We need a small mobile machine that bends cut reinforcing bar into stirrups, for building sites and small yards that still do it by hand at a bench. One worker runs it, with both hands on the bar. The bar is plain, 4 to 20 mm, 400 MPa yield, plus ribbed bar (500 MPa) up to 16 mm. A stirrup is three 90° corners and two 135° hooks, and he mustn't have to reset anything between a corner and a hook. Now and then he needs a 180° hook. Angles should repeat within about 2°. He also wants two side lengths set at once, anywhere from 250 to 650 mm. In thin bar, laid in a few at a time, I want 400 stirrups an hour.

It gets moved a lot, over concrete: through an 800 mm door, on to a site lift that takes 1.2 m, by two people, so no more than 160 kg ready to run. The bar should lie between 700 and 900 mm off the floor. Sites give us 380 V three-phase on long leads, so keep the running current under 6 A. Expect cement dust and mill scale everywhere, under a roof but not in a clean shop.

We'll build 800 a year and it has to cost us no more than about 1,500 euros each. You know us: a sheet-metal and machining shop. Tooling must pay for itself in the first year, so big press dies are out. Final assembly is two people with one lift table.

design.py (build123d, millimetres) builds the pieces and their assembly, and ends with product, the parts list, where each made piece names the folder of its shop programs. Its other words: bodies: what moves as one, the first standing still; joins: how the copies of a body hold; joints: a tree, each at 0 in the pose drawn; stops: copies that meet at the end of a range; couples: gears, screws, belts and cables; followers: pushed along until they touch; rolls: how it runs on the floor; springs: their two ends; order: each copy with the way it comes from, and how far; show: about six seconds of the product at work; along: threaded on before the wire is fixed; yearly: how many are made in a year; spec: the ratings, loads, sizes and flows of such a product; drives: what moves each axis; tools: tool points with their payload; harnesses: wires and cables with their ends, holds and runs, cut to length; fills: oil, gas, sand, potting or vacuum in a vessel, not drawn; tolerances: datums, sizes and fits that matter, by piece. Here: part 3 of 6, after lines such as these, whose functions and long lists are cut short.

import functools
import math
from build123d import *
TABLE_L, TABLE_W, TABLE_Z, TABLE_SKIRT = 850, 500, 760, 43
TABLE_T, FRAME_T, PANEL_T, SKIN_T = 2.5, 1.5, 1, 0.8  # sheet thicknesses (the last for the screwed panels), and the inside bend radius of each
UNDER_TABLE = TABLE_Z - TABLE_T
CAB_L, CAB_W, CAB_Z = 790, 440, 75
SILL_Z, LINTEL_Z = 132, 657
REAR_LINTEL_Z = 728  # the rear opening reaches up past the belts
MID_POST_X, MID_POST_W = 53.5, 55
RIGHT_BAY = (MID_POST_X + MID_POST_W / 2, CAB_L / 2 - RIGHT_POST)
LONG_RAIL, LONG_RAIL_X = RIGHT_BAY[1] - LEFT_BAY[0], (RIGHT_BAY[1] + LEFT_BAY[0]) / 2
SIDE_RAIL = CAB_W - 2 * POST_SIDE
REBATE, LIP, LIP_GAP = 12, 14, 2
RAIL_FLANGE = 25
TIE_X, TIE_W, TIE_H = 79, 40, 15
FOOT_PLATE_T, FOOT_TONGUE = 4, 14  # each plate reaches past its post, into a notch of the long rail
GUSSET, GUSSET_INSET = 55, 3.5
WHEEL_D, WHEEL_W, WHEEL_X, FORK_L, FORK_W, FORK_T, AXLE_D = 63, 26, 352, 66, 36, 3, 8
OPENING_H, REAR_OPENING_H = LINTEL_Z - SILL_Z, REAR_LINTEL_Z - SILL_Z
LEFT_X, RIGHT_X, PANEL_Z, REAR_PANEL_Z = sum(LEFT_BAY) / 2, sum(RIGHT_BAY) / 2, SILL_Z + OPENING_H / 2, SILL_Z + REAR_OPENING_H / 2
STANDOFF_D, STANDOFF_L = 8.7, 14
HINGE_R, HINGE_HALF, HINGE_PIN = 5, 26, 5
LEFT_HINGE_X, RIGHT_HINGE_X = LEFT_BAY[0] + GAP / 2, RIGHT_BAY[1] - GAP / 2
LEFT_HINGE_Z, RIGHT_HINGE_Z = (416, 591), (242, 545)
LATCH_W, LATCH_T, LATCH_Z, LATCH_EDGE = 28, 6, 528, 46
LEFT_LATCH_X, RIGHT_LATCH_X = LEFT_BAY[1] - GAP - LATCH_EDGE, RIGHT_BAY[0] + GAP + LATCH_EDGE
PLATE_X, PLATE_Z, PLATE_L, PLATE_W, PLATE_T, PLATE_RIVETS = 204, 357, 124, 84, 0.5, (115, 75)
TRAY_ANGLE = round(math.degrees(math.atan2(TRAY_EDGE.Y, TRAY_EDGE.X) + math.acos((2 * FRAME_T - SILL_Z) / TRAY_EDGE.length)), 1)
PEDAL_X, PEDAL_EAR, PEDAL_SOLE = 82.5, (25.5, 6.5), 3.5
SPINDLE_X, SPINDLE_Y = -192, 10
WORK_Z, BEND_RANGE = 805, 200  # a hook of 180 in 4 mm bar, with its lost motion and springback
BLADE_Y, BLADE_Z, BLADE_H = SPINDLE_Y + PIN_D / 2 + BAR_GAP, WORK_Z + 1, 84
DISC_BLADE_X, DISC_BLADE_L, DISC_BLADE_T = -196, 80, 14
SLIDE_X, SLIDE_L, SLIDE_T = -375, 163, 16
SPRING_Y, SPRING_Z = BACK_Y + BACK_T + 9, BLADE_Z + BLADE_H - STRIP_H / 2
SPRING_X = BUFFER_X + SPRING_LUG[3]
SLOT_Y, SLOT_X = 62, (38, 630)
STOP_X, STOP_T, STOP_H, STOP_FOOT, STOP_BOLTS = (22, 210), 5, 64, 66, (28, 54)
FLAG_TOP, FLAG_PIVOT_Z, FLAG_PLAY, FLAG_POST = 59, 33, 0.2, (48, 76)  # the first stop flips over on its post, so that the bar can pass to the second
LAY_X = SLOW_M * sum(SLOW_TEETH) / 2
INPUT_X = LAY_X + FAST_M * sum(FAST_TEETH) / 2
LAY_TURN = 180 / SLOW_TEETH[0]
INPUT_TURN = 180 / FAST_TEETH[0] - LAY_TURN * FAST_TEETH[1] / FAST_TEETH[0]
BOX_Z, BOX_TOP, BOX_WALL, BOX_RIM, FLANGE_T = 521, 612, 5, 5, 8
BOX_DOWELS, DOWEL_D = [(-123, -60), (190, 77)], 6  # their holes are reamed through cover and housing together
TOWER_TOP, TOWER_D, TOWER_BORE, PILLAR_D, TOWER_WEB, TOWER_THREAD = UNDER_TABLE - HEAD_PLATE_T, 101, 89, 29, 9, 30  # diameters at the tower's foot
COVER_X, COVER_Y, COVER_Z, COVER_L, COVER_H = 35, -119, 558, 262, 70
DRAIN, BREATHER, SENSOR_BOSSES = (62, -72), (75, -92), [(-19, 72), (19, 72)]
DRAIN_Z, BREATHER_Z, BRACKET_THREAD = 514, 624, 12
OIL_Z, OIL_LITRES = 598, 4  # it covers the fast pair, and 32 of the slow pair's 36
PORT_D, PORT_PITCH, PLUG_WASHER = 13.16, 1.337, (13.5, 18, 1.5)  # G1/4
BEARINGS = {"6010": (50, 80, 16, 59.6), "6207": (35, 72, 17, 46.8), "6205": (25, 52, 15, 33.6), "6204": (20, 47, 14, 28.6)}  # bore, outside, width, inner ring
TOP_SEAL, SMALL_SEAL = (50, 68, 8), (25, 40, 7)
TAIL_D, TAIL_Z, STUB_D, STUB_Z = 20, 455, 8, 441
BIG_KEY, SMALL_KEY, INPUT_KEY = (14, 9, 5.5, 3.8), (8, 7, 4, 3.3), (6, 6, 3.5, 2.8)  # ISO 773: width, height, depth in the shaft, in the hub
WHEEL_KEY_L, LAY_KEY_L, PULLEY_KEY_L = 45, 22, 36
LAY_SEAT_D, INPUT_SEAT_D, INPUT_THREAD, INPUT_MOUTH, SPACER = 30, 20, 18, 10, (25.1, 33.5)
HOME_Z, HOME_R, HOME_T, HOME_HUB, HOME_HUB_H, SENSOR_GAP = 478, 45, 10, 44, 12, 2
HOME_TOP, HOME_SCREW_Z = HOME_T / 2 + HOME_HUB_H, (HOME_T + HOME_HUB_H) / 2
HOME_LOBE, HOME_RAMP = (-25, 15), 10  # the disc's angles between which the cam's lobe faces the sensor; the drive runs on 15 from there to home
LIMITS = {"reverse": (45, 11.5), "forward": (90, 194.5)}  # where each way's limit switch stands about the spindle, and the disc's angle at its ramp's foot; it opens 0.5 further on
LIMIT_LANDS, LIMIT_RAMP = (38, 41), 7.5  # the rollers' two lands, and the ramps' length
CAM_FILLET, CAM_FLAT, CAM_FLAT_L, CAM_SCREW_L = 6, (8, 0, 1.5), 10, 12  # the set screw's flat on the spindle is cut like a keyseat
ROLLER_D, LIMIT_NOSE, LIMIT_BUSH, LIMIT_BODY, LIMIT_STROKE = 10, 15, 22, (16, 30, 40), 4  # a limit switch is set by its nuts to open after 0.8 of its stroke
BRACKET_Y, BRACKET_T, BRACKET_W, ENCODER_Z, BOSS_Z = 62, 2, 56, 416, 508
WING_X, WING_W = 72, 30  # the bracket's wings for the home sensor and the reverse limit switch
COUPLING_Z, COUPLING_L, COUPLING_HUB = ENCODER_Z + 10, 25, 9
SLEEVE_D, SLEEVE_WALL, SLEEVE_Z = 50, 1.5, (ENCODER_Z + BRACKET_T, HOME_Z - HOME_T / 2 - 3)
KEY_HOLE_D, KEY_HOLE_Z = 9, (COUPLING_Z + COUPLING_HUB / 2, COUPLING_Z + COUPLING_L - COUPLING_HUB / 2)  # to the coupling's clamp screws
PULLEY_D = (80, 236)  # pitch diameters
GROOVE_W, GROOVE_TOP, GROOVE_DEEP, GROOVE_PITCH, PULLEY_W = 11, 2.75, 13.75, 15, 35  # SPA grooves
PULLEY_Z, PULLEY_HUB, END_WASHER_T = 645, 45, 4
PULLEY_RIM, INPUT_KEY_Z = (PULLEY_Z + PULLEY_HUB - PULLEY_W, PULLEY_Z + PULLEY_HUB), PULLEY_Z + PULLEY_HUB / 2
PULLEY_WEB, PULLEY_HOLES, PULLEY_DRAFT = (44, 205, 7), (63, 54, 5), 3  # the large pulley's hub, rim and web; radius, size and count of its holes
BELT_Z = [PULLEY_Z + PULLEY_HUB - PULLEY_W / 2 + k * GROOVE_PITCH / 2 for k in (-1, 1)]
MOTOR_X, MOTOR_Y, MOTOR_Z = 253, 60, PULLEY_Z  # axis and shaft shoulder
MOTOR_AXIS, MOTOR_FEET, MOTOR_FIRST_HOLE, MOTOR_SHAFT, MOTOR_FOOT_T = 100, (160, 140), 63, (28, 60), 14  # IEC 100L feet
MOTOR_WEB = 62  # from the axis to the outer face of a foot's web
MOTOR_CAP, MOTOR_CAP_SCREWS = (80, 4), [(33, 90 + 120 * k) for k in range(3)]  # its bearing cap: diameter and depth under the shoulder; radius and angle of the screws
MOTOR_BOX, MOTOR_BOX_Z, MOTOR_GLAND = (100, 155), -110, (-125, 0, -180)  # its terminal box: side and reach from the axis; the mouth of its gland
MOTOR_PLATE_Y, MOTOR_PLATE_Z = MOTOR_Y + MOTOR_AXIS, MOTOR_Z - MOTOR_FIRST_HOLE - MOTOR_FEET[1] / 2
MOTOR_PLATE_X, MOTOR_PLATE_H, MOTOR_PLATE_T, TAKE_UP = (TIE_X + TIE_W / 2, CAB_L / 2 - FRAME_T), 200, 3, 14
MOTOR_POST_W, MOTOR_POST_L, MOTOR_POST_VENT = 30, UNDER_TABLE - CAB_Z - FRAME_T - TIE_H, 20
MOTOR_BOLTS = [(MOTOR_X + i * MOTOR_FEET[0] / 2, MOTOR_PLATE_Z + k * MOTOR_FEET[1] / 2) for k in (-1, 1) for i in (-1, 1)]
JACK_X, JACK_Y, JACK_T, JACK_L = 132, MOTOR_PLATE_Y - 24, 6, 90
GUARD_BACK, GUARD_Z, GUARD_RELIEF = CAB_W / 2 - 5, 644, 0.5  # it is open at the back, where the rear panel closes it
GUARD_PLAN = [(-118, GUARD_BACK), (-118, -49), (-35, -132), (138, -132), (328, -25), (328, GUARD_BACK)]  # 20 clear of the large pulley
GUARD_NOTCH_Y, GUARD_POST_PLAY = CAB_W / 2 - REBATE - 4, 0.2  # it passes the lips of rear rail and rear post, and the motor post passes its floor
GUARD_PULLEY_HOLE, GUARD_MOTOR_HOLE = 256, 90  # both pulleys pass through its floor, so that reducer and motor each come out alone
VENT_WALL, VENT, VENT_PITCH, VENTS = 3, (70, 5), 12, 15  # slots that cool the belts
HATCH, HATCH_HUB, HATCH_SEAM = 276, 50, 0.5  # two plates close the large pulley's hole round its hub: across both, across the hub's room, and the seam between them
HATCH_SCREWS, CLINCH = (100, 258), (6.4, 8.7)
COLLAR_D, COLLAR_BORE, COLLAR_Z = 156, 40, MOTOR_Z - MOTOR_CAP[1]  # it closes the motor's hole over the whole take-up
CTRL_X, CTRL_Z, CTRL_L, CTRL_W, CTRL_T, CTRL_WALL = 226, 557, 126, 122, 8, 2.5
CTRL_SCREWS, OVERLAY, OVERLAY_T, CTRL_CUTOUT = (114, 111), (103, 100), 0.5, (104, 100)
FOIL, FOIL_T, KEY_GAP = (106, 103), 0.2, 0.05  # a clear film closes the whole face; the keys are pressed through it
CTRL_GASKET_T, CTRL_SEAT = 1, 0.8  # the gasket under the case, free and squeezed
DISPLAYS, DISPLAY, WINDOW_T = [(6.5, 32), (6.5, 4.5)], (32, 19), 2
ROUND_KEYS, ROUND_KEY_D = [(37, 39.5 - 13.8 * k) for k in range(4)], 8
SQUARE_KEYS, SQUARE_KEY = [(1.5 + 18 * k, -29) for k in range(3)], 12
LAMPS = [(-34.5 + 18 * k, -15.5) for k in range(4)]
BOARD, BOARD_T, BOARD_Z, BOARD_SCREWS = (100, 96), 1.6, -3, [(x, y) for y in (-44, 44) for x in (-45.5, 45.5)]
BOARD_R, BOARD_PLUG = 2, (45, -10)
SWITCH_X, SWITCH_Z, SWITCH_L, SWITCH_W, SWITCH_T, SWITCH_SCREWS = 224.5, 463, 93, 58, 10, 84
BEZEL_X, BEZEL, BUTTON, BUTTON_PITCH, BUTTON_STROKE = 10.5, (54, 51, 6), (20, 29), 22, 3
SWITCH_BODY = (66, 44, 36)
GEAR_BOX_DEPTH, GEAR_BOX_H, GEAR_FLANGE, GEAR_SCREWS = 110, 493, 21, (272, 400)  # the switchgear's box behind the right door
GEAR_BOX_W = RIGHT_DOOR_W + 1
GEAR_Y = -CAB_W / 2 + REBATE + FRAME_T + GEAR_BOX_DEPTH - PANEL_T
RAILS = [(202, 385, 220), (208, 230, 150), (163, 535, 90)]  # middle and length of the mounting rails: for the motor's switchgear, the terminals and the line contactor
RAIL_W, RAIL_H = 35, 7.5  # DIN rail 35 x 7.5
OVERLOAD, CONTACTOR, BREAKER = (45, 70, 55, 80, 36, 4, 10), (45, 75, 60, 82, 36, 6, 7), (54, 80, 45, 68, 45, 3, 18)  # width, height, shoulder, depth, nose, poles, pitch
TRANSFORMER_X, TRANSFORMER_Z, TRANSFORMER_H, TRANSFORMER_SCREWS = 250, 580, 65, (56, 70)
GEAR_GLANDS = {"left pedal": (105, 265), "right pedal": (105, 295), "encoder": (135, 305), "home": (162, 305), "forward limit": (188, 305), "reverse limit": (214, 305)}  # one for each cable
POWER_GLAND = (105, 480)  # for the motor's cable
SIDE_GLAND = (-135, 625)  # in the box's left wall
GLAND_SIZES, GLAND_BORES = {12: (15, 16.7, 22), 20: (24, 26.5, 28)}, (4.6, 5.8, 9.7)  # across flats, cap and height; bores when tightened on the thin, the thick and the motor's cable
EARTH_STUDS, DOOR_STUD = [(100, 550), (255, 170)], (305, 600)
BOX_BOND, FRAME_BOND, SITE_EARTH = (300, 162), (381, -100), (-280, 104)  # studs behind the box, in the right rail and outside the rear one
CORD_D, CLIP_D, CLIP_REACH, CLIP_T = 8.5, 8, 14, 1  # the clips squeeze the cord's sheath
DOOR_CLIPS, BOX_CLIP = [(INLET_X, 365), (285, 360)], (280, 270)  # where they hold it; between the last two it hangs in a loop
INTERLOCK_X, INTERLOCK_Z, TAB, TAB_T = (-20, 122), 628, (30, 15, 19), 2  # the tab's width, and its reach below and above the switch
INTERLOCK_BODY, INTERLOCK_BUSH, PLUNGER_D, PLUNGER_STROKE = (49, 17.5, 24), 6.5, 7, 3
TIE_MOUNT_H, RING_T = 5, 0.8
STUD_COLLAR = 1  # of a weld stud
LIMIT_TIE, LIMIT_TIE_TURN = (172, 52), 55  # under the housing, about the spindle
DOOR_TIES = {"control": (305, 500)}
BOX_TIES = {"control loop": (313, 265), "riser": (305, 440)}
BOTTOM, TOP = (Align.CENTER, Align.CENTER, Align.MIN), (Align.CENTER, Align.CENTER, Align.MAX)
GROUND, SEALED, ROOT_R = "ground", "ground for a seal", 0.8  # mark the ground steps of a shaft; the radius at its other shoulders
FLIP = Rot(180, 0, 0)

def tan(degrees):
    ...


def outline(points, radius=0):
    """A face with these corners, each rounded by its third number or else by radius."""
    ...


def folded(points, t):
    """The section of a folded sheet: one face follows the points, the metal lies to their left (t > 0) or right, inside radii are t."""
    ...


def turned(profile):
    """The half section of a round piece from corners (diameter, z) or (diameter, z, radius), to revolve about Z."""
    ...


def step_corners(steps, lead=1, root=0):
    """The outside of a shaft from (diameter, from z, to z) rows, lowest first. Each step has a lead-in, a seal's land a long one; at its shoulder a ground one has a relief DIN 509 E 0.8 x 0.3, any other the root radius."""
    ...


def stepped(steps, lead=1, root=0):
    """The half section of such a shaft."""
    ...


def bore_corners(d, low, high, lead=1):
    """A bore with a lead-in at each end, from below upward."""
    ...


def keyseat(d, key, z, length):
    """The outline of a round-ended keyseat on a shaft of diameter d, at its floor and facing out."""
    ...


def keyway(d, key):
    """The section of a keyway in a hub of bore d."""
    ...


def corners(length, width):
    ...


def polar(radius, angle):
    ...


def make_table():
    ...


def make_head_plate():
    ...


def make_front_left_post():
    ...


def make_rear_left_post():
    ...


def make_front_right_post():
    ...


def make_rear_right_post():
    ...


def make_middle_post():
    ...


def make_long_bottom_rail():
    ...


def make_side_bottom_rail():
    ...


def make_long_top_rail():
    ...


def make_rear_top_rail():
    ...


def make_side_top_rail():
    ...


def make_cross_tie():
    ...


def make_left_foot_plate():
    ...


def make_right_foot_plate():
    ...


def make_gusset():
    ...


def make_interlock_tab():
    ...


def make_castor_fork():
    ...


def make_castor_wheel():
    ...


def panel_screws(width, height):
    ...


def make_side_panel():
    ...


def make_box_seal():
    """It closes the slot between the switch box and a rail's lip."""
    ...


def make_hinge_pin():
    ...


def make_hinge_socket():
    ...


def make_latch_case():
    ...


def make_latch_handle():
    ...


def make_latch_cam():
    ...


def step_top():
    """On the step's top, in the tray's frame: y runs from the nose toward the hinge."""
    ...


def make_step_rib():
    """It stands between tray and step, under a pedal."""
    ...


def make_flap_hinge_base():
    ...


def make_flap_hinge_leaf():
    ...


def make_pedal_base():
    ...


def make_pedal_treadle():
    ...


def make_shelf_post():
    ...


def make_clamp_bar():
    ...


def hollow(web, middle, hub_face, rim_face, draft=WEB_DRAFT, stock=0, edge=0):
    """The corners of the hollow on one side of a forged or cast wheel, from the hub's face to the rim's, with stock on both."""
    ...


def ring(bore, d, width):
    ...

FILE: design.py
def race(name, play=0):
    _, _, width, land = BEARINGS[name]
    return [(land + grow + play, width / 2 + i * (1.5 + play / 2)) for grow, i in ((0, -1), (2, -1), (2, 1), (0, 1))]


def inner_ring(name):
    bore, _, width, land = BEARINGS[name]
    with BuildPart() as part:
        revolve(turned([(bore, 0, 1), (land, 0), *race(name), (land, width), (bore, width, 1)]), Axis.Z)
    return part.part


def outer_ring(name):
    _, d, width, land = BEARINGS[name]
    with BuildPart() as part:
        revolve(turned([(land + 0.1, 0.3), (d - 7, 0.3), (d - 7, 0), (d, 0, 1), (d, width, 1), (d - 7, width), (d - 7, width - 0.3), (land + 0.1, width - 0.3),
                        *race(name, 0.1)[::-1]]), Axis.Z)
    return part.part


def lip_seal(bore, d, width):
    with BuildPart() as part:
        revolve(turned([(d, 0, 0.5), (d, width, 0.5), (bore + 2, width), (bore, width - 2), (bore, 2), (bore + 3, 2), (bore + 3, width - 1.5), (d - 3, width - 1.5), (d - 3, 0)]), Axis.Z)
    return part.part


def oil_plug(breather):
    with BuildPart() as part:  # G1/4
        add(hexagon(19, 7))
        Cylinder(PORT_D / 2, 10, align=TOP)
        if breather:
            with Locations((0, 0, 7)):
                Cylinder(7, 6, align=BOTTOM)
            Cylinder(3.5, BREATHER_Z - OIL_Z + 10, align=TOP)
            with Locations((0, 0, 11)):
                Cylinder(2, 27, align=TOP, mode=Mode.SUBTRACT)
            with Locations(*[Pos(0, 0, z) * Rot(90, 0, 0) for z in (9.5, -14)]):
                Hole(1)
            with Locations((0, 0, OIL_Z - BREATHER_Z)):  # the dipstick's mark
                Torus(3.5, 0.5, mode=Mode.SUBTRACT)
    return part.part


# ================================================================ Angle sensing
HOME_OUTSIDE = step_corners([(2 * HOME_R, -HOME_T / 2, HOME_T / 2), (HOME_HUB, HOME_T / 2, HOME_TOP)], 0.5, ROOT_R)
HOME_BORE = bore_corners(TAIL_D, -HOME_T / 2, HOME_TOP, 0.5)


def home_cam_plan():
    """The lobe faces the home sensor on +X at home only. The limit switches' rollers run on the low land; each is pushed out a run-on and more before the tools would meet its way, and stays so."""
    (low, high), (first, last) = LIMIT_LANDS, map(sum, LIMITS.values())
    lands = [(HOME_R, HOME_LOBE[0] + HOME_RAMP / 2, HOME_LOBE[1] - HOME_RAMP / 2), (high, HOME_LOBE[1] + HOME_RAMP / 2, first - LIMIT_RAMP),
             (low, first, last), (high, last + LIMIT_RAMP, 360 + HOME_LOBE[0] - HOME_RAMP / 2)]
    with BuildSketch() as sketch:
        with BuildLine():
            arcs = [ThreePointArc(polar(r, start), polar(r, (start + end) / 2), polar(r, end)) for r, start, end in lands]
            for arc, following in zip(arcs, arcs[1:] + arcs[:1]):
                Line(arc @ 1, following @ 0)
        make_face()
        fillet(sketch.vertices(), CAM_FILLET)
    return sketch.sketch


def make_home_cam():
    """A smooth disc with its set screw sunk, so that it catches no finger; the screw bears on a flat, which times it to the disc's square."""
    plan = home_cam_plan()
    with BuildPart() as part:
        revolve(turned(HOME_OUTSIDE + HOME_BORE[::-1]), Axis.Z)
        with BuildSketch():
            Circle(HOME_R + 1)
            add(plan, mode=Mode.SUBTRACT)
        extrude(amount=HOME_T / 2, both=True, mode=Mode.SUBTRACT)
        with Locations(Pos(0, 0, HOME_SCREW_Z) * Rot(0, 90, 0)):
            Cylinder(6 / 2, HOME_HUB, align=BOTTOM, mode=Mode.SUBTRACT)  # M6
    return part.part


def make_coupling_sleeve():
    """It stands on the sensor bracket and covers the coupling and the spindle's tail, up to the cam."""
    with BuildPart() as part:
        with Locations((0, 0, SLEEVE_Z[0])):
            add(ring(SLEEVE_D - 2 * SLEEVE_WALL, SLEEVE_D, SLEEVE_Z[1] - SLEEVE_Z[0]))
        with Locations(*[Pos(0, 0, z) * Rot(90, 0, 0) for z in KEY_HOLE_Z]):
            Cylinder(KEY_HOLE_D / 2, SLEEVE_D, align=BOTTOM, mode=Mode.SUBTRACT)
    return part.part


def limit_places(radius):
    """On the axes of the reverse and the forward limit switch, z outward and y down."""
    return [Rot(0, 0, turn - 90) * Pos(0, radius, HOME_Z) * Rot(-90, 0, 0) for turn, _ in LIMITS.values()]


def make_sensor_bracket():
    with BuildPart() as part:
        section = folded([(SENSOR_BOSSES[0][1] + 10, BOSS_Z - BRACKET_T), (BRACKET_Y, BOSS_Z - BRACKET_T), (BRACKET_Y, ENCODER_Z), (-BRACKET_W / 2, ENCODER_Z)], -BRACKET_T)
        extrude(Plane.YZ * section, BRACKET_W / 2, both=True)
        for turn, reach in ((0, WING_X), (LIMITS["reverse"][0], BRACKET_Y)):
            wing = folded([(0, ENCODER_Z), (reach, ENCODER_Z), (reach, HOME_Z + WING_W / 2)], BRACKET_T)
            extrude(Rot(0, 0, turn) * (Plane.XZ * wing), WING_W / 2, both=True)
        with Locations(*[(x, y, BOSS_Z) for x, y in SENSOR_BOSSES]):
            Hole(6.6 / 2, BRACKET_T)
        with Locations(*limit_places(BRACKET_Y), Pos(WING_X, 0, HOME_Z) * Rot(0, 90, 0)):
            Hole(12.5 / 2, BRACKET_T)
        with Locations((0, 0, ENCODER_Z + BRACKET_T)):
            Hole(30.4 / 2, BRACKET_T)
            with PolarLocations(20, 3, 90):
                Hole(3.4 / 2, BRACKET_T)
    return part.part


def make_home_sensor():
    with BuildPart() as part:  # M12 x 1
        revolve(stepped([(12, 0, 58), (7, 58, 64)], 0.5), Axis.Z)
    return part.part


def make_limit_switch_case():
    """Its bush begins at z = 0; the lead leaves its far end."""
    with BuildPart() as part:  # M12 x 1
        with BuildSketch(Plane.XY.offset(LIMIT_BUSH)):
            RectangleRounded(*LIMIT_BODY[:2], 2)
        extrude(amount=LIMIT_BODY[2])
        Cylinder(12 / 2, LIMIT_BUSH, align=BOTTOM)
        Cylinder(PLUNGER_D / 2 + 0.05, LIMIT_BUSH, align=BOTTOM, mode=Mode.SUBTRACT)
    return part.part


def make_limit_switch_plunger():
    with BuildPart() as part:
        with Locations((0, 0, ROLLER_D / 2 - LIMIT_NOSE)):
            Cylinder(PLUNGER_D / 2, LIMIT_BUSH, align=BOTTOM)
            Cylinder(ROLLER_D / 2, 4, rotation=(90, 0, 0))
    return part.part


def make_encoder_body():
    with BuildPart() as part:
        revolve(stepped([(50, -44, 0), (30, 0, 4)]), Axis.Z)
        with Locations(Pos(0, 0, -34) * Rot(0, 90, 0)):
            Cylinder(5, 33, align=BOTTOM)
        with Locations((0, 0, 4)):
            Hole(STUB_D / 2 + 0.03, 20)
        with PolarLocations(20, 3, 90):
            Hole(3 / 2, 8)  # M3
    return part.part


def make_encoder_shaft():
    with BuildPart() as part:
        revolve(stepped([(STUB_D, -16, 20)], 0.5), Axis.Z)
    return part.part


def make_coupling():
    with BuildPart() as part:
        revolve(stepped([(20, 0, COUPLING_HUB), (17, COUPLING_HUB, COUPLING_L - COUPLING_HUB), (20, COUPLING_L - COUPLING_HUB, COUPLING_L)], 0.5), Axis.Z)
        Hole(STUB_D / 2)
    return part.part


# ================================================================ Belt drive and motor
def groove_sizes(pitch_d):
    """An SPA groove: the rim's diameter, and half its width there and at its floor."""
    lean = tan(19 if pitch_d > 118 else 17)
    return pitch_d + 2 * GROOVE_TOP, GROOVE_W / 2 + GROOVE_TOP * lean, GROOVE_W / 2 - (GROOVE_DEEP - GROOVE_TOP) * lean


def grooves(pitch_d):
    """The rim of a two-groove SPA pulley, from below upward."""
    d, top, floor = groove_sizes(pitch_d)
    rim, ends = [(dia, z + dz) for z in BELT_Z for dia, dz in ((d, -top), (d - 2 * GROOVE_DEEP, -floor), (d - 2 * GROOVE_DEEP, floor), (d, top))], step_corners([(d, *PULLEY_RIM)])
    return ends[:2] + rim + ends[2:]


LARGE_HUB, SMALL_HUB = (PULLEY_Z - 2, PULLEY_RIM[1]), (PULLEY_Z, MOTOR_Z + MOTOR_SHAFT[1] + 1)
SMALL_STEPS = [(50, SMALL_HUB[0], PULLEY_RIM[0]), (groove_sizes(PULLEY_D[0])[0], *PULLEY_RIM), (50, PULLEY_RIM[1], SMALL_HUB[1])]


def spoke_holes():
    """Cast through the large pulley's web, narrowest at its middle."""
    radius, d, count = PULLEY_HOLES
    t, middle = PULLEY_WEB[2], sum(BELT_Z) / 2
    hole = revolve(turned([(0, middle - t), (d + 2, middle - t), (d, middle), (d + 2, middle + t), (0, middle + t)]), Axis.Z, mode=Mode.PRIVATE)
    return [place * hole for place in PolarLocations(radius, count, 180 / count)]

def make_large_pulley():
    lower, upper = (hollow(PULLEY_WEB, sum(BELT_Z) / 2, *faces, draft=PULLEY_DRAFT) for faces in zip(LARGE_HUB, PULLEY_RIM))
    holes = spoke_holes()
    with BuildPart() as part:
        revolve(turned(lower + grooves(PULLEY_D[1]) + upper[::-1] + bore_corners(INPUT_SEAT_D, *LARGE_HUB, 0.5)[::-1]), Axis.Z)
        add(holes, mode=Mode.SUBTRACT)
        extrude(Pos(0, 0, LARGE_HUB[0]) * keyway(INPUT_SEAT_D, INPUT_KEY), LARGE_HUB[1] - LARGE_HUB[0], dir=(0, 0, 1), mode=Mode.SUBTRACT)
    return part.part


def make_small_pulley():
    hub = step_corners(SMALL_STEPS, root=ROOT_R)
    with BuildPart() as part:
        revolve(turned(hub[:3] + grooves(PULLEY_D[0]) + hub[-3:] + bore_corners(MOTOR_SHAFT[0], *SMALL_HUB, 0.5)[::-1]), Axis.Z)
        extrude(Pos(0, 0, SMALL_HUB[0]) * keyway(MOTOR_SHAFT[0], SMALL_KEY), SMALL_HUB[1] - SMALL_HUB[0], dir=(0, 0, 1), mode=Mode.SUBTRACT)
    return part.part


BELT_SPAN = math.hypot(MOTOR_X - SPINDLE_X - INPUT_X, MOTOR_Y - SPINDLE_Y)
BELT_TURN = math.degrees(math.atan2(MOTOR_Y - SPINDLE_Y, MOTOR_X - SPINDLE_X - INPUT_X))


def make_belt():
    """Section AX, 13 x 8, from the large pulley's axis along X; drawn without its cogs"""
    small, large = PULLEY_D[0] / 2, PULLEY_D[1] / 2
    angle = math.degrees(math.acos((large - small) / BELT_SPAN))
    far = lambda a: Vector(BELT_SPAN, 0) + polar(small, a)
    with BuildPart() as part:
        with BuildLine() as path:
            ThreePointArc(polar(large, angle), (-large, 0), polar(large, -angle))
            Line(polar(large, -angle), far(-angle))
            ThreePointArc(far(-angle), far(0), far(angle))
            Line(far(angle), polar(large, angle))
        half = lambda out: GROOVE_W / 2 + out * tan(19)
        section = outline([(large + out, k * half(out)) for out, k in ((GROOVE_TOP, -1), (GROOVE_TOP, 1), (GROOVE_TOP - 8, 1), (GROOVE_TOP - 8, -1))])
        sweep(Rot(0, 0, angle) * (Plane.XZ * section), path.wire())
    return part.part


def make_motor_case():
    """IEC 100L with a brake under its fan cowl; the shaft's shoulder is z = 0, the feet stand toward +Y."""
    middle, (cap_d, cap_z), (side, reach) = -MOTOR_FIRST_HOLE - MOTOR_FEET[1] / 2, MOTOR_CAP, MOTOR_BOX
    lid = Plane((-reach, 0, MOTOR_BOX_Z), (0, 0, 1), (-1, 0, 0))
    with BuildPart() as part:
        revolve(turned([(0, -cap_z), (cap_d, -cap_z, 1), (cap_d + 4, -14, 3), (158, -22, 8), (172, -40), (160, -42), (160, -238), (196, -238), (196, -375, 15), (170, -395, 8), (0, -395)]), Axis.Z)
        with BuildSketch(Plane.XY.offset(-236)):
            for angle in [*range(-150, 31, 12), 150]:
                with Locations(Rot(0, 0, angle) * Pos(87, 0)):
                    Rectangle(20, 3)
        extrude(amount=192)
        with Locations(*[(i * MOTOR_FEET[0] / 2, MOTOR_AXIS, middle) for i in (-1, 1)]):
            Box(42, MOTOR_FOOT_T, 176, align=(Align.CENTER, Align.MAX, Align.CENTER))
        with Locations(*[(i * (MOTOR_WEB - 5), MOTOR_AXIS, middle) for i in (-1, 1)]):
            Box(10, 48, 176, align=(Align.CENTER, Align.MAX, Align.CENTER))
        with BuildSketch(lid.offset(-15)):  # terminal box
            RectangleRounded(side - 4, side - 4, 8)
        extrude(amount=85 - reach)
        with BuildSketch(lid.offset(-15)):  # its lid
            RectangleRounded(side, side, 10)
        extrude(amount=12, taper=3)
        with Locations(lid.offset(-3)), GridLocations(side - 20, side - 20, 2, 2):
            Cone(4.5, 3.5, 3, align=BOTTOM)
        with Locations(MOTOR_GLAND):
            Cone(8, 12, 5, align=BOTTOM)
            with Locations((0, 0, 5)):
                add(hexagon(24, 18))
        with Locations(Pos(-90, 0, -300) * Rot(0, -90, 0)):  # the brake's hand release
            Cylinder(4, 50, align=BOTTOM)
            with Locations((0, 0, 50)):
                Sphere(10)
        with Locations((0, 0, -44)), PolarLocations(84, 4, 45):  # lugs of the end shield
            Cylinder(8, 14, align=BOTTOM)
            add(hexagon(10, 18))
        with Locations(*[(*polar(*p), -cap_z) for p in MOTOR_CAP_SCREWS]):
            Hole(4 / 2, 12)  # M4
        with Locations(*[Pos(x - MOTOR_X, MOTOR_AXIS, z - MOTOR_Z) * Rot(-90, 0, 0) for x, z in MOTOR_BOLTS]):
            Hole(12 / 2, MOTOR_FOOT_T)
        with Locations((0, 0, -395)), PolarLocations(52, 12):
            Box(44, 9, 6, mode=Mode.SUBTRACT)
        Hole(30.1 / 2, 300)
    return part.part


def make_motor_shaft():
    with BuildPart() as part:
        revolve(stepped([(30, -300, 0), (MOTOR_SHAFT[0] - 0.01, 0, MOTOR_SHAFT[1])], 0.5), Axis.Z)
        extrude(keyseat(MOTOR_SHAFT[0], SMALL_KEY, PULLEY_HUB / 2 + 5, PULLEY_KEY_L), 10, mode=Mode.SUBTRACT)
        with Locations((0, 0, MOTOR_SHAFT[1])):
            Hole(10 / 2, 22)  # M10
    return part.part


def make_input_washer():
    return ring(9, 38, END_WASHER_T)


def make_motor_washer():
    return ring(11, 42, END_WASHER_T)


# ================================================================ Belt guard: in plan as in the machine, its floor on z = 0
def guard_walls():
    """For each wall: a place at its start, with x along it and y inward, and where its bend begins and ends."""
    points = [Vector(*p) for p in GUARD_PLAN]
    ways = [b - a for a, b in zip(points, points[1:])]
    trims = [0, *(2 * PANEL_T * tan(a.get_angle(b) / 2) + GUARD_RELIEF for a, b in zip(ways, ways[1:])), 0]
    return [(Plane(p, along, (0, 0, 1)).location, first, along.length - last) for p, along, first, last in zip(points, ways, trims, trims[1:])]


def make_belt_guard():
    """A tray round both pulleys, welded under the table. With the rear panel off, both belts lie open over their whole length."""
    t, high, walls = PANEL_T, UNDER_TABLE - GUARD_Z, guard_walls()
    lintel = REAR_LINTEL_Z - GUARD_Z
    rail_notches = [(GUARD_NOTCH_Y, lintel - LIP - LIP_GAP, lintel + FRAME_T + LIP_GAP), (CAB_W / 2 - RAIL_FLANGE - LIP_GAP, high - FRAME_T - LIP_GAP, high)]  # the tongue between them closes the rail's channel
    with BuildPart() as part:
        with BuildSketch():
            add(outline([(x, y + 2 * t * (y == GUARD_BACK)) for x, y in GUARD_PLAN]))
            offset(amount=-2 * t, kind=Kind.INTERSECTION)
        extrude(amount=t)
        for place, start, end in walls:
            extrude(place * (Plane.YZ.offset(start) * folded([(3 * t, 0), (0, 0), (0, high)], -t)), end - start, dir=Plane(place).x_dir)
        with BuildSketch():
            with Locations((MOTOR_X, MOTOR_Y)):
                SlotCenterToCenter(2 * TAKE_UP, GUARD_MOTOR_HOLE)
            with Locations((SPINDLE_X + INPUT_X, SPINDLE_Y)):
                Circle(GUARD_PULLEY_HOLE / 2)
                with GridLocations(*HATCH_SCREWS, 2, 2):
                    Circle(6 / 2)
            with Locations((TIE_X, MOTOR_PLATE_Y + MOTOR_POST_W / 2)):
                RectangleRounded(TIE_W + GUARD_POST_PLAY, MOTOR_POST_W + GUARD_POST_PLAY, 2 * FRAME_T)
            with Locations((RIGHT_BAY[1] - LIP - LIP_GAP, GUARD_NOTCH_Y)):
                Rectangle(2 * LIP, 2 * LIP, align=Align.MIN)
        extrude(amount=high, mode=Mode.SUBTRACT)
        for y, low, top in rail_notches:
            with Locations((0, y, low)):
                Box(CAB_L, GUARD_BACK - y, top - low, align=(Align.CENTER, Align.MIN, Align.MIN), mode=Mode.SUBTRACT)
        place, start, end = walls[VENT_WALL]
        with BuildSketch(place * Pos((start + end) / 2, 0, high / 2) * Rot(90, 0, 0)):
            with GridLocations(VENT_PITCH, 0, VENTS, 1):
                SlotOverall(*VENT, rotation=90)
        extrude(amount=-t, mode=Mode.SUBTRACT)
    return part.part


def hatch_screws():
    return [(-HATCH_SCREWS[0] / 2, k * HATCH_SCREWS[1] / 2) for k in (-1, 1)]


def make_guard_hatch():
    """Half an octagon about the input shaft. It lies on the guard's floor, and slides out past the pulley's hub through the rear opening."""
    far, side, hub = HATCH / 2, HATCH / 2 * tan(22.5), HATCH_HUB / 2
    tongue = hub - HATCH_SEAM
    with BuildPart() as part:
        extrude(outline([(-hub, -far), (-hub, hub, 16), (tongue, hub), (tongue, far), (-side, far), (-far, side), (-far, -side), (-side, -far)], 2), FRAME_T)
        with Locations(*hatch_screws()):
            Hole(CLINCH[0] / 2)
    return part.part


def make_motor_collar():
    with BuildPart() as part:
        add(ring(COLLAR_BORE, COLLAR_D, FRAME_T))
        with Locations(*[polar(*p) for p in MOTOR_CAP_SCREWS]):
            Hole(4.5 / 2)
    return part.part


# ================================================================ Controller and switchgear
def controller_shell():
    """The outside of the case, with the recess for the overlay; its rim lies on the gasket at z = 0."""
    with BuildPart() as part:
        with BuildSketch():
            RectangleRounded(CTRL_L, CTRL_W, 4)
        extrude(amount=CTRL_T, taper=3)
        fillet(part.edges().group_by(Axis.Z)[-1], 1.5)
        with BuildSketch(Plane.XY.offset(CTRL_T)):
            RectangleRounded(OVERLAY[0] + 0.4, OVERLAY[1] + 0.4, 3.2)
        extrude(amount=-OVERLAY_T, mode=Mode.SUBTRACT)
    return part.part


def make_controller_case():
    inside, shell = CTRL_T - CTRL_WALL, controller_shell()
    with BuildPart() as part:
        add(shell)
        with BuildSketch() as hollow_plan:  # the hollow, and a cored boss in each corner
            Rectangle(CTRL_L - 2 * CTRL_WALL, CTRL_W - 2 * CTRL_WALL)
            with GridLocations(*CTRL_SCREWS, 2, 2):
                Circle(5, mode=Mode.SUBTRACT)
            fillet(hollow_plan.vertices(), 0.8)
            with GridLocations(*CTRL_SCREWS, 2, 2):
                Circle(3.6)
        extrude(amount=inside, taper=1, mode=Mode.SUBTRACT)
        with Locations(*[(x, y, BOARD_Z) for x, y in BOARD_SCREWS]):
            Cone(2.9, 3, inside - BOARD_Z, align=BOTTOM)
        fillet(part.edges().filter_by_position(Axis.Z, inside - 0.01, inside + 0.01), 0.6)
        with Locations(*[(x, y, BOARD_Z) for x, y in BOARD_SCREWS]):
            Cylinder(2.3 / 2, inside - BOARD_Z, align=BOTTOM, mode=Mode.SUBTRACT)
        extrude(controller_openings(0.4), CTRL_T, mode=Mode.SUBTRACT)
        with GridLocations(*CTRL_SCREWS, 2, 2):
            Cone(4.5 / 2 + CTRL_T * tan(1), 4.5 / 2, CTRL_T, align=BOTTOM, mode=Mode.SUBTRACT)
    return part.part


def controller_openings(play):
    with BuildSketch() as sketch:
        with Locations(*DISPLAYS):
            RectangleRounded(DISPLAY[0] + play, DISPLAY[1] + play, 1)
        with Locations(*ROUND_KEYS):
            Circle(ROUND_KEY_D / 2 + 0.3)
        with Locations(*SQUARE_KEYS):
            RectangleRounded(SQUARE_KEY + 0.6, SQUARE_KEY + 0.6, 2.3)
        with Locations(*LAMPS):
            Circle(3.2 / 2)
    return sketch.sketch


def make_overlay():
    with BuildPart() as part:
        with BuildSketch():
            RectangleRounded(*OVERLAY, 3)
            add(controller_openings(-2), mode=Mode.SUBTRACT)
        extrude(amount=-OVERLAY_T)
    return part.part


def make_key_foil():
    with BuildPart() as part:
        with BuildSketch():
            RectangleRounded(*FOIL, 4)
        extrude(amount=FOIL_T)
    return part.part


def make_controller_gasket():
    with BuildPart() as part:
        with BuildSketch():
            RectangleRounded(CTRL_L, CTRL_W, 4)
            RectangleRounded(*CTRL_CUTOUT, 3, mode=Mode.SUBTRACT)
            with GridLocations(*CTRL_SCREWS, 2, 2):
                Circle(4.5 / 2, mode=Mode.SUBTRACT)
        extrude(amount=CTRL_GASKET_T)
    return part.part


def make_display_window():
    with BuildPart() as part:
        with BuildSketch():
            RectangleRounded(*DISPLAY, 1)
        extrude(amount=-WINDOW_T)
    return part.part


def make_controller_board():
    with BuildPart() as part:
        with BuildSketch():
            RectangleRounded(*BOARD, BOARD_R)
            with Locations(*BOARD_SCREWS):
                Circle(3.2 / 2, mode=Mode.SUBTRACT)
        extrude(amount=BOARD_T)
    return part.part


def tactile_key(square):
    """A 6 x 6 switch on the board at z = 0, with its cap."""
    with BuildPart() as part:
        Box(6, 6, 3.5, align=BOTTOM)
        Cylinder(1.7, 7, align=BOTTOM)
        with BuildSketch(Plane.XY.offset(6)):
            RectangleRounded(SQUARE_KEY, SQUARE_KEY, 2) if square else Circle(ROUND_KEY_D / 2)
        extrude(amount=CTRL_T - KEY_GAP - BOARD_Z - 6)
        fillet(part.edges().group_by(Axis.Z)[-1], 0.6)
    return part.part


def button_places():
    return [(BEZEL_X + i * BUTTON_PITCH / 2, 0) for i in (-1, 1)]


def make_switch_case():
    with BuildPart() as part:
        with BuildSketch():
            RectangleRounded(SWITCH_L, SWITCH_W, 6)
        extrude(amount=SWITCH_T, taper=4)
        fillet(part.edges().group_by(Axis.Z)[-1], 2)
        Box(*SWITCH_BODY, align=TOP)
        with Locations((0, 0, SWITCH_T)), GridLocations(SWITCH_SCREWS, 0, 2, 1):
            CounterBoreHole(3.4 / 2, 6.2 / 2, 2.5)
    return part.part


def make_switch_bezel():
    with BuildPart() as part:
        with BuildSketch():
            with Locations((BEZEL_X, 0)):
                RectangleRounded(*BEZEL[:2], 5)
        extrude(amount=BEZEL[2], taper=5)
        fillet(part.edges().group_by(Axis.Z)[-1], 1.5)
        with Locations(*[(BEZEL_X, k * (BEZEL[1] / 2 - 5), BEZEL[2]) for k in (-1, 1)]):  # its two screws
            Cone(3, 2, 1.5, align=BOTTOM)
        with BuildSketch(Plane.XY.offset(BEZEL[2] - BUTTON_STROKE - 2)):
            with Locations(*button_places()):
                RectangleRounded(BUTTON[0] + 0.4, BUTTON[1] + 0.4, 3.2)
        extrude(amount=10, mode=Mode.SUBTRACT)
    return part.part


def make_switch_button():
    with BuildPart() as part:
        with BuildSketch():
            RectangleRounded(*BUTTON, 3)
        extrude(amount=9)
        fillet(part.edges().group_by(Axis.Z)[-1], 1.5)
    return part.part


def make_grommet():
    with BuildPart() as part:
        revolve(turned([(9, 4), (16, 4), (22, 1.5), (22, 0), (14, 0), (14, -PANEL_T), (16, -PANEL_T), (13, -4), (9, -4)]), Axis.Z)
    return part.part


def mounting_rail(length):
    w = RAIL_W / 2
    with BuildPart() as part:  # DIN rail 35 x 7.5
        section = folded([(-w, RAIL_H), (-12.5, RAIL_H), (-12.5, 1), (12.5, 1), (12.5, RAIL_H), (w, RAIL_H)], -1)
        extrude(Plane.YZ * section, length / 2, both=True)
        with GridLocations(length - 16, 0, 2, 1):
            Hole(4.5 / 2)
    return part.part


def rail_device(width, height, shoulder, depth, nose, poles, pitch):
    """A unit on the rail, whose flanges lie at z = 0; screw terminals open at its upper and lower ends."""
    with BuildPart() as part:
        with Locations((0, 0, -4)):
            Box(width, height, shoulder + 4, align=BOTTOM)
            Box(width, nose, depth + 4, align=BOTTOM)
            Box(width, RAIL_W, 4, align=BOTTOM, mode=Mode.SUBTRACT)
        with Locations(*[((k - (poles - 1) / 2) * pitch, i * (height / 2 - 7), shoulder) for k in range(poles) for i in (-1, 1)]):
            Hole(min(3, pitch / 2 - 1), 3)
    return part.part


def make_transformer():
    with BuildPart() as part:
        Box(76, 82, 1.5, align=BOTTOM)
        Box(76, 35, TRANSFORMER_H, align=BOTTOM)
        with Locations((0, 0, 14)):
            Box(46, 62, 38, align=BOTTOM)
        with Locations((0, 0, TRANSFORMER_H)):
            Box(50, 20, 12, align=BOTTOM)
        with GridLocations(*TRANSFORMER_SCREWS, 2, 2):
            Hole(4.5 / 2)
    return part.part


def make_tie_mount():
    """The cable runs along its Y."""
    with BuildPart() as part:
        Box(20, 20, 1.5, align=BOTTOM)
        Box(8, 10, TIE_MOUNT_H, align=BOTTOM)
        with Locations((0, 0, 1.5)):
            Box(10, 5, 2, align=BOTTOM, mode=Mode.SUBTRACT)
    return part.part


def make_weld_stud():
    with BuildPart() as part:
        revolve(turned([(0, 0), (10, 0), (10, STUD_COLLAR), (6, STUD_COLLAR), (6, 15.4), (4.8, 16), (0, 16)]), Axis.Z)
    return part.part


def make_cord_clip():
    """The cord runs along its Y."""
    with BuildPart() as part:
        with BuildSketch():
            SlotOverall(CLIP_REACH, 12)
            Rectangle(CLIP_REACH, 12, align=(Align.MIN, Align.CENTER))
        extrude(amount=2 * CLIP_T)
        with Locations(Pos(CLIP_REACH, 0, CLIP_D / 2 + CLIP_T) * Rot(90, 0, 0)):
            Cylinder(CLIP_D / 2 + CLIP_T, 12)
            Hole(CLIP_D / 2)
        Hole(6.4 / 2)
    return part.part


def make_interlock_case():
    """Its shoulder lies behind the tab, whose face is z = 0; its two screw terminals are at the back."""
    with BuildPart() as part:
        with Locations((0, 0, -TAB_T)):
            Box(*INTERLOCK_BODY, align=TOP)
            fillet(part.edges().filter_by(Axis.Z), 3)
            Cylinder(12 / 2, TAB_T + INTERLOCK_BUSH, align=BOTTOM)  # M12 x 1
        with Locations((0, 0, INTERLOCK_BUSH)):
            Hole(PLUNGER_D / 2 + 0.05, 15)
    return part.part


def make_interlock_plunger():
    with BuildPart() as part:
        Cylinder(PLUNGER_D / 2, 15, align=TOP)
        fillet(part.edges().sort_by(Axis.Z)[-1], 2)
    return part.part


def cable_gland(d, bore):
    across, cap, high = GLAND_SIZES[d]
    neck = 0.8 * across
    with BuildPart() as part:  # pitch 1.5
        add(hexagon(across, 3.5))
        revolve(turned([(0, -8), (d, -8), (d, 0), (neck, 1), (neck, 5.5), (cap, 5.5), (cap, high - 6), (neck, high), (0, high)]), Axis.Z)
        Hole(bore / 2)
    return part.part


# ================================================================ Fasteners
HEX = {3: (5.5, 2, 2.4), 4: (7, 2.8, 3.2), 5: (8, 3.5, 4.7), 6: (10, 4, 5.2), 8: (13, 5.3, 6.8), 10: (16, 6.4, 8.4), 12: (18, 7.5, 10.8), 14: (21, 8.8, 12.8)}  # across flats, head, nut
SPRING_WASHERS = {8: (8.1, 14.8, 2), 10: (10.2, 18.1, 2.2)}  # DIN 127 B, pressed flat
TOOTHED_WASHER = (6.4, 11, 0.7)  # DIN 6798 A, pressed flat
WASHERS = {4: (4.3, 9, 0.8), 6: (6.4, 12, 1.6), 8: (8.4, 16, 1.6), 10: (10.5, 20, 2), 12: (13, 24, 2.5)}


def hexagon(across, height):
    with BuildPart() as part:
        with BuildSketch():
            RegularPolygon(across / 2, 6, major_radius=False)
        extrude(amount=height)
        edge = min(0.07 * across, height / 3)
        revolve(turned([(0, 0), (0.98 * across, 0), (1.18 * across, edge), (1.18 * across, height - edge), (0.98 * across, height), (0, height)]), Axis.Z, mode=Mode.INTERSECT)
    return part.part


def shank(d, length):
    return turned([(0, 0), (d, 0), (d, 0.1 * d - length), (0.8 * d, -length), (0, -length)])


def hex_bolt(d, length):
    with BuildPart() as part:
        add(hexagon(*HEX[d][:2]))
        revolve(shank(d, length), Axis.Z)
    return part.part


def nut(d, size=None):
    with BuildPart() as part:
        add(hexagon(*(size or HEX[d][::2])))
        Hole(d / 2)
    return part.part


def make_lock_nut():
    with BuildPart() as part:  # M10, with a nylon insert
        add(hexagon(*HEX[10][::2]))
        revolve(turned([(0, HEX[10][2]), (15, HEX[10][2]), (15, 10.3), (12.8, 11.4), (0, 11.4)]), Axis.Z)
        Hole(10 / 2)
    return part.part


def socket_screw(d, length, head, top, key_size):
    with BuildPart() as part:
        revolve(shank(d, length), Axis.Z)
        if head:
            revolve(turned(head), Axis.Z)
        with BuildSketch(Plane.XY.offset(top)):
            RegularPolygon(key_size / 2, 6, major_radius=False)
        extrude(amount=-0.5 * d, mode=Mode.SUBTRACT)
    return part.part


def cap_screw(d, length):
    across, key_size = {5: (8.5, 4), 6: (10, 5), 8: (13, 6)}[d]
    return socket_screw(d, length, [(0, 0), (across, 0), (across, 0.9 * d), (0.9 * across, d), (0, d)], d, key_size)


def sunk_screw(d, length):
    across = round(2.24 * d, 1)
    return socket_screw(d, length, [(0, 0), (across, 0), (0, -across / 2)], 0, d - 2)


def set_screw(d, length):
    return socket_screw(d, length, None, 0, d / 2)


def pan_screw(d, length):
    across, high = {2.9: (5.5, 2.4), 3: (5.6, 2.4), 4: (8, 3.1), 6: (12, 4.6)}[d]
    with BuildPart() as part:
        Cylinder(across / 2, high, align=BOTTOM)
        fillet(part.edges().sort_by(Axis.Z)[-1], 0.55 * high)
        revolve(shank(d, length), Axis.Z)
        with Locations(Pos(0, 0, high), Pos(0, 0, high) * Rot(0, 0, 90)):
            Box(d, 0.2 * d, 0.6 * high, align=TOP, mode=Mode.SUBTRACT)
    return part.part


def make_clinch_nut():
    with BuildPart() as part:
        Cylinder(CLINCH[1] / 2, 2, align=BOTTOM)
        Cylinder(CLINCH[0] / 2, 0.9, align=TOP)
        Hole(5 / 2)  # M5
    return part.part


def make_rivet():
    grip = PLATE_T + PANEL_T
    with BuildPart() as part:
        with BuildSketch(Plane.XZ):
            with BuildLine():
                RadiusArc((0, 1.8), (2.62, 0), 2.81)
                Polyline((2.62, 0), (1.5, 0), (1.5, -grip), (2.62, -grip))
                RadiusArc((2.62, -grip), (0, -grip - 1.8), 2.81)
                Line((0, -grip - 1.8), (0, 1.8))
            make_face()
        revolve(axis=Axis.Z)
    return part.part


def make_dowel():
    with BuildPart() as part:
        revolve(stepped([(DOWEL_D, 0, 16)], 0.6), Axis.Z)
    return part.part


# ================================================================ Where things stand
def wall(turn):
    """On a face of the cabinet, seen from outside: x to the right, y up from the floor, z out."""
    return Rot(0, 0, turn) * Pos(0, -(CAB_L if turn % 180 else CAB_W) / 2, 0) * FACING


FACING, BACKWARD, RIGHTWARD, LEFTWARD = Rot(90, 0, 0), Rot(-90, 0, 0), Rot(0, 90, 0), Rot(0, -90, 0)
CORNER_TURNS = [(0, 0, 0), (0, 180, 0), (180, 0, 0), (0, 0, 180)]
FRONT, RIGHT, REAR, LEFT = (wall(turn) for turn in (0, 90, 180, 270))
OPENINGS = [(LEFT * Pos(0, PANEL_Z), SIDE_RAIL, OPENING_H), (RIGHT * Pos(0, PANEL_Z), SIDE_RAIL, OPENING_H), (REAR * Pos(-LONG_RAIL_X, REAR_PANEL_Z), LONG_RAIL, REAR_OPENING_H)]
PANEL_FIXINGS = [place * Pos(*p) for place, *size in OPENINGS for p in panel_screws(*size)]
FOOTINGS = [Pos(*p, CAB_Z + FOOT_PLATE_T / 2) * Rot(*turn) for p, turn in zip(corners(CAB_L - 2 * FRAME_T, CAB_W - 2 * FRAME_T), CORNER_TURNS)]
CASTORS = [(x, y, WHEEL_D / 2) for x, y in corners(2 * WHEEL_X, CAB_W - FORK_W)]
HINGES = [(LEFT_HINGE_X, z, 1) for z in LEFT_HINGE_Z] + [(RIGHT_HINGE_X, z, -1) for z in RIGHT_HINGE_Z]
LATCHES = [FRONT * Pos(x, LATCH_Z) for x in (LEFT_LATCH_X, RIGHT_LATCH_X)]
SILL = FRONT * Pos(LEFT_X, SILL_Z, HINGE_R)
FLAP = SILL * Rot(TRAY_ANGLE, 0, 0)
TRAY = FLAP * Pos(0, 0, -HINGE_R)
STEP = TRAY * step_top()
PEDALS = [STEP * Pos(i * PEDAL_X, 0) for i in (-1, 1)]
PEDAL_FIXINGS = [place * Pos(i * PEDAL_EAR[0], PEDAL_EAR[1]) for place in PEDALS for i in (-1, 1)]
CONTROLLER, SWITCH = FRONT * Pos(CTRL_X, CTRL_Z, CTRL_SEAT), FRONT * Pos(SWITCH_X, SWITCH_Z)
GEAR = Pos(0, GEAR_Y, 0) * FACING
RAIL_FIXINGS = [GEAR * Pos(x + k * (length / 2 - 8), z) for x, z, length in RAILS for k in (-1, 1)]
TRANSFORMER_FIXINGS = [GEAR * Pos(TRANSFORMER_X + x, TRANSFORMER_Z + z) for x, z in corners(*TRANSFORMER_SCREWS)]
BOX_FIXINGS = [Pos(RIGHT_X + x, -CAB_W / 2 + FRAME_T + REBATE, PANEL_Z + z) * BACKWARD for x, z in corners(*GEAR_SCREWS)]
EARTHS = [GEAR * Pos(*p) for p in EARTH_STUDS]
DOOR_INSIDE = FRONT * Pos(0, 0, -PANEL_T)
DOOR_EARTH = DOOR_INSIDE * Pos(*DOOR_STUD) * FLIP
CLIPS = [*[DOOR_INSIDE * Pos(x - CLIP_REACH, z) * FLIP for x, z in DOOR_CLIPS], GEAR * Pos(BOX_CLIP[0] - CLIP_REACH, BOX_CLIP[1])]
BONDS = [GEAR * Pos(*BOX_BOND, -PANEL_T) * FLIP, Pos(*FRAME_BOND, CAB_Z + FRAME_T), REAR * Pos(*SITE_EARTH)]
BOND_SEATS = [place * Pos(0, 0, STUD_COLLAR + t) for place, t in zip(BONDS, (RING_T, RING_T, 2 * WASHERS[6][2]))]
GLANDS = {**{name: GEAR * Pos(*p, -PANEL_T) * FLIP for name, p in GEAR_GLANDS.items()}, "left door": Pos(RIGHT_X - GEAR_BOX_W / 2, *SIDE_GLAND) * LEFTWARD}
LARGE_GLAND = GEAR * Pos(*POWER_GLAND, -PANEL_T) * FLIP
INTERLOCKS = [FRONT * Pos(x, INTERLOCK_Z, TAB_T - REBATE) for x in INTERLOCK_X]
SPINDLE = Pos(SPINDLE_X, SPINDLE_Y)
HOME_SENSOR, LIMIT_SWITCHES = SPINDLE * Pos(HOME_R + SENSOR_GAP, 0, HOME_Z) * RIGHTWARD, [SPINDLE * place for place in limit_places(LIMIT_LANDS[0] + LIMIT_NOSE)]
TIE_MOUNTS = {**{name: (DOOR_INSIDE * Pos(*p) * FLIP, "Right door-1") for name, p in DOOR_TIES.items()},
              **{name: (GEAR * Pos(*p), "Switch box-1") for name, p in BOX_TIES.items()},
              "limit": (SPINDLE * Pos(*LIMIT_TIE, BOX_Z) * Rot(0, 0, LIMIT_TIE_TURN) * FLIP, "Gear housing-1")}
LAY, INPUT = SPINDLE * Pos(LAY_X, 0) * Rot(0, 0, LAY_TURN), SPINDLE * Pos(INPUT_X, 0) * Rot(0, 0, INPUT_TURN)
MOTOR = Pos(MOTOR_X, MOTOR_Y)
GUARD = Pos(0, 0, GUARD_Z)
GUARD_HATCHES = [GUARD * SPINDLE * Pos(INPUT_X, 0, PANEL_T) * Rot(0, 0, turn) for turn in (180, 0)]
HATCH_FIXINGS = [place * Pos(*p) for place in GUARD_HATCHES for p in hatch_screws()]
COVER = SPINDLE * Pos(COVER_X, COVER_Y, COVER_Z) * FACING
SLIDE, DISC_BLADE = Pos(SLIDE_X, BLADE_Y, BLADE_Z) * FACING, Pos(DISC_BLADE_X, BLADE_Y, BLADE_Z) * FACING
SPRING = Pos(SPRING_X, SPRING_Y, SPRING_Z) * RIGHTWARD
PIVOT = Pos(STOP_X[0], SLOT_Y, WORK_Z + FLAG_PIVOT_Z)
JACK = Pos(MOTOR_X - MOTOR_WEB - JACK_L, JACK_Y, MOTOR_PLATE_Z) * LEFTWARD

if __name__ == "__main__":
    inner_6205, outer_6205, small_seal = inner_ring("6205"), outer_ring("6205"), lip_seal(*SMALL_SEAL)
    long_bottom_rail, side_bottom_rail, side_top_rail = make_long_bottom_rail(), make_side_bottom_rail(), make_side_top_rail()

    left_foot_plate, right_foot_plate = make_left_foot_plate(), make_right_foot_plate()
    gusset, standoff, side_panel = make_gusset(), ring(6, STANDOFF_D, STANDOFF_L), make_side_panel()
    castor_fork, castor_wheel, hinge_pin, hinge_socket = make_castor_fork(), make_castor_wheel(), make_hinge_pin(), make_hinge_socket()
    latch_case, latch_handle, latch_cam, rivet = make_latch_case(), make_latch_handle(), make_latch_cam(), make_rivet()
    flap_hinge_base, flap_hinge_leaf, pedal_base, pedal_treadle = make_flap_hinge_base(), make_flap_hinge_leaf(), make_pedal_base(), make_pedal_treadle()
    shelf_post, clamp_bar, dowel, belt = make_shelf_post(), make_clamp_bar(), make_dowel(), make_belt()
    signal_gland, gland = (cable_gland(12, bore) for bore in GLAND_BORES[:2])
    display_window, round_key, square_key = make_display_window(), tactile_key(False), tactile_key(True)
    weld_standoff, weld_stud, tie_mount, thin_nut = ring(6, 12, REBATE), make_weld_stud(), make_tie_mount(), nut(12, (18, 6))
    guard_hatch, clinch_nut, limit_switch_case, limit_switch_plunger = make_guard_hatch(), make_clinch_nut(), make_limit_switch_case(), make_limit_switch_plunger()
    interlock_tab, interlock_case, interlock_plunger = make_interlock_tab(), make_interlock_case(), make_interlock_plunger()
    contactor, switch_button, step_rib, lock_nut = rail_device(*CONTACTOR), make_switch_button(), make_step_rib(), make_lock_nut()
    box_seal, cord_clip, toothed_washer = make_box_seal(), make_cord_clip(), ring(*TOOTHED_WASHER)
    hex_bolt, nut, cap_screw, sunk_screw, pan_screw = (functools.cache(f) for f in (hex_bolt, nut, cap_screw, sunk_screw, pan_screw))
    washer = functools.cache(lambda d: ring(*WASHERS[d]))
    assembly = Compound(children=[
        Pos(0, 0, TABLE_Z) * make_table(),  # Table-1
        SPINDLE * Pos(0, 0, TOWER_TOP) * make_head_plate(),  # Head plate-1
        Pos(-CAB_L / 2, -CAB_W / 2, CAB_Z) * make_front_left_post(),  # Front left post-1
        Pos(CAB_L / 2, -CAB_W / 2, CAB_Z) * make_front_right_post(),  # Front right post-1
        Pos(-CAB_L / 2, CAB_W / 2, CAB_Z) * make_rear_left_post(),  # Rear left post-1
        Pos(CAB_L / 2, CAB_W / 2, CAB_Z) * make_rear_right_post(),  # Rear right post-1
        Pos(MID_POST_X, -CAB_W / 2, SILL_Z) * make_middle_post(),  # Middle post-1
        *[side * Pos(i * LONG_RAIL_X, CAB_Z) * long_bottom_rail for side, i in ((FRONT, 1), (REAR, -1))],  # Long bottom rail
        *[side * Pos(0, CAB_Z) * side_bottom_rail for side in (LEFT, RIGHT)],  # Side bottom rail
        FRONT * Pos(LONG_RAIL_X, UNDER_TABLE) * Rot(0, 0, 180) * make_long_top_rail(),  # Long top rail-1
        REAR * Pos(-LONG_RAIL_X, UNDER_TABLE) * Rot(0, 0, 180) * make_rear_top_rail(),  # Rear top rail-1
        *[side * Pos(0, UNDER_TABLE) * Rot(0, 0, 180) * side_top_rail for side in (LEFT, RIGHT)],  # Side top rail
        Pos(TIE_X, 0, CAB_Z + FRAME_T) * make_cross_tie(),  # Cross tie-1
        *[place * left_foot_plate for place in FOOTINGS[::2]],  # Left foot plate
        *[place * right_foot_plate for place in FOOTINGS[1::2]],  # Right foot plate
        *[place * Pos(*p, -REBATE - 1.5 * FRAME_T) * Rot(*turn) * gusset for place, width, height in OPENINGS for p, turn in zip(corners(width - 2 * GUSSET_INSET, height - 2 * GUSSET_INSET), CORNER_TURNS)],  # Gusset
        *[place * Pos(0, 0, -SKIN_T - STANDOFF_L) * standoff for place in PANEL_FIXINGS],  # Standoff
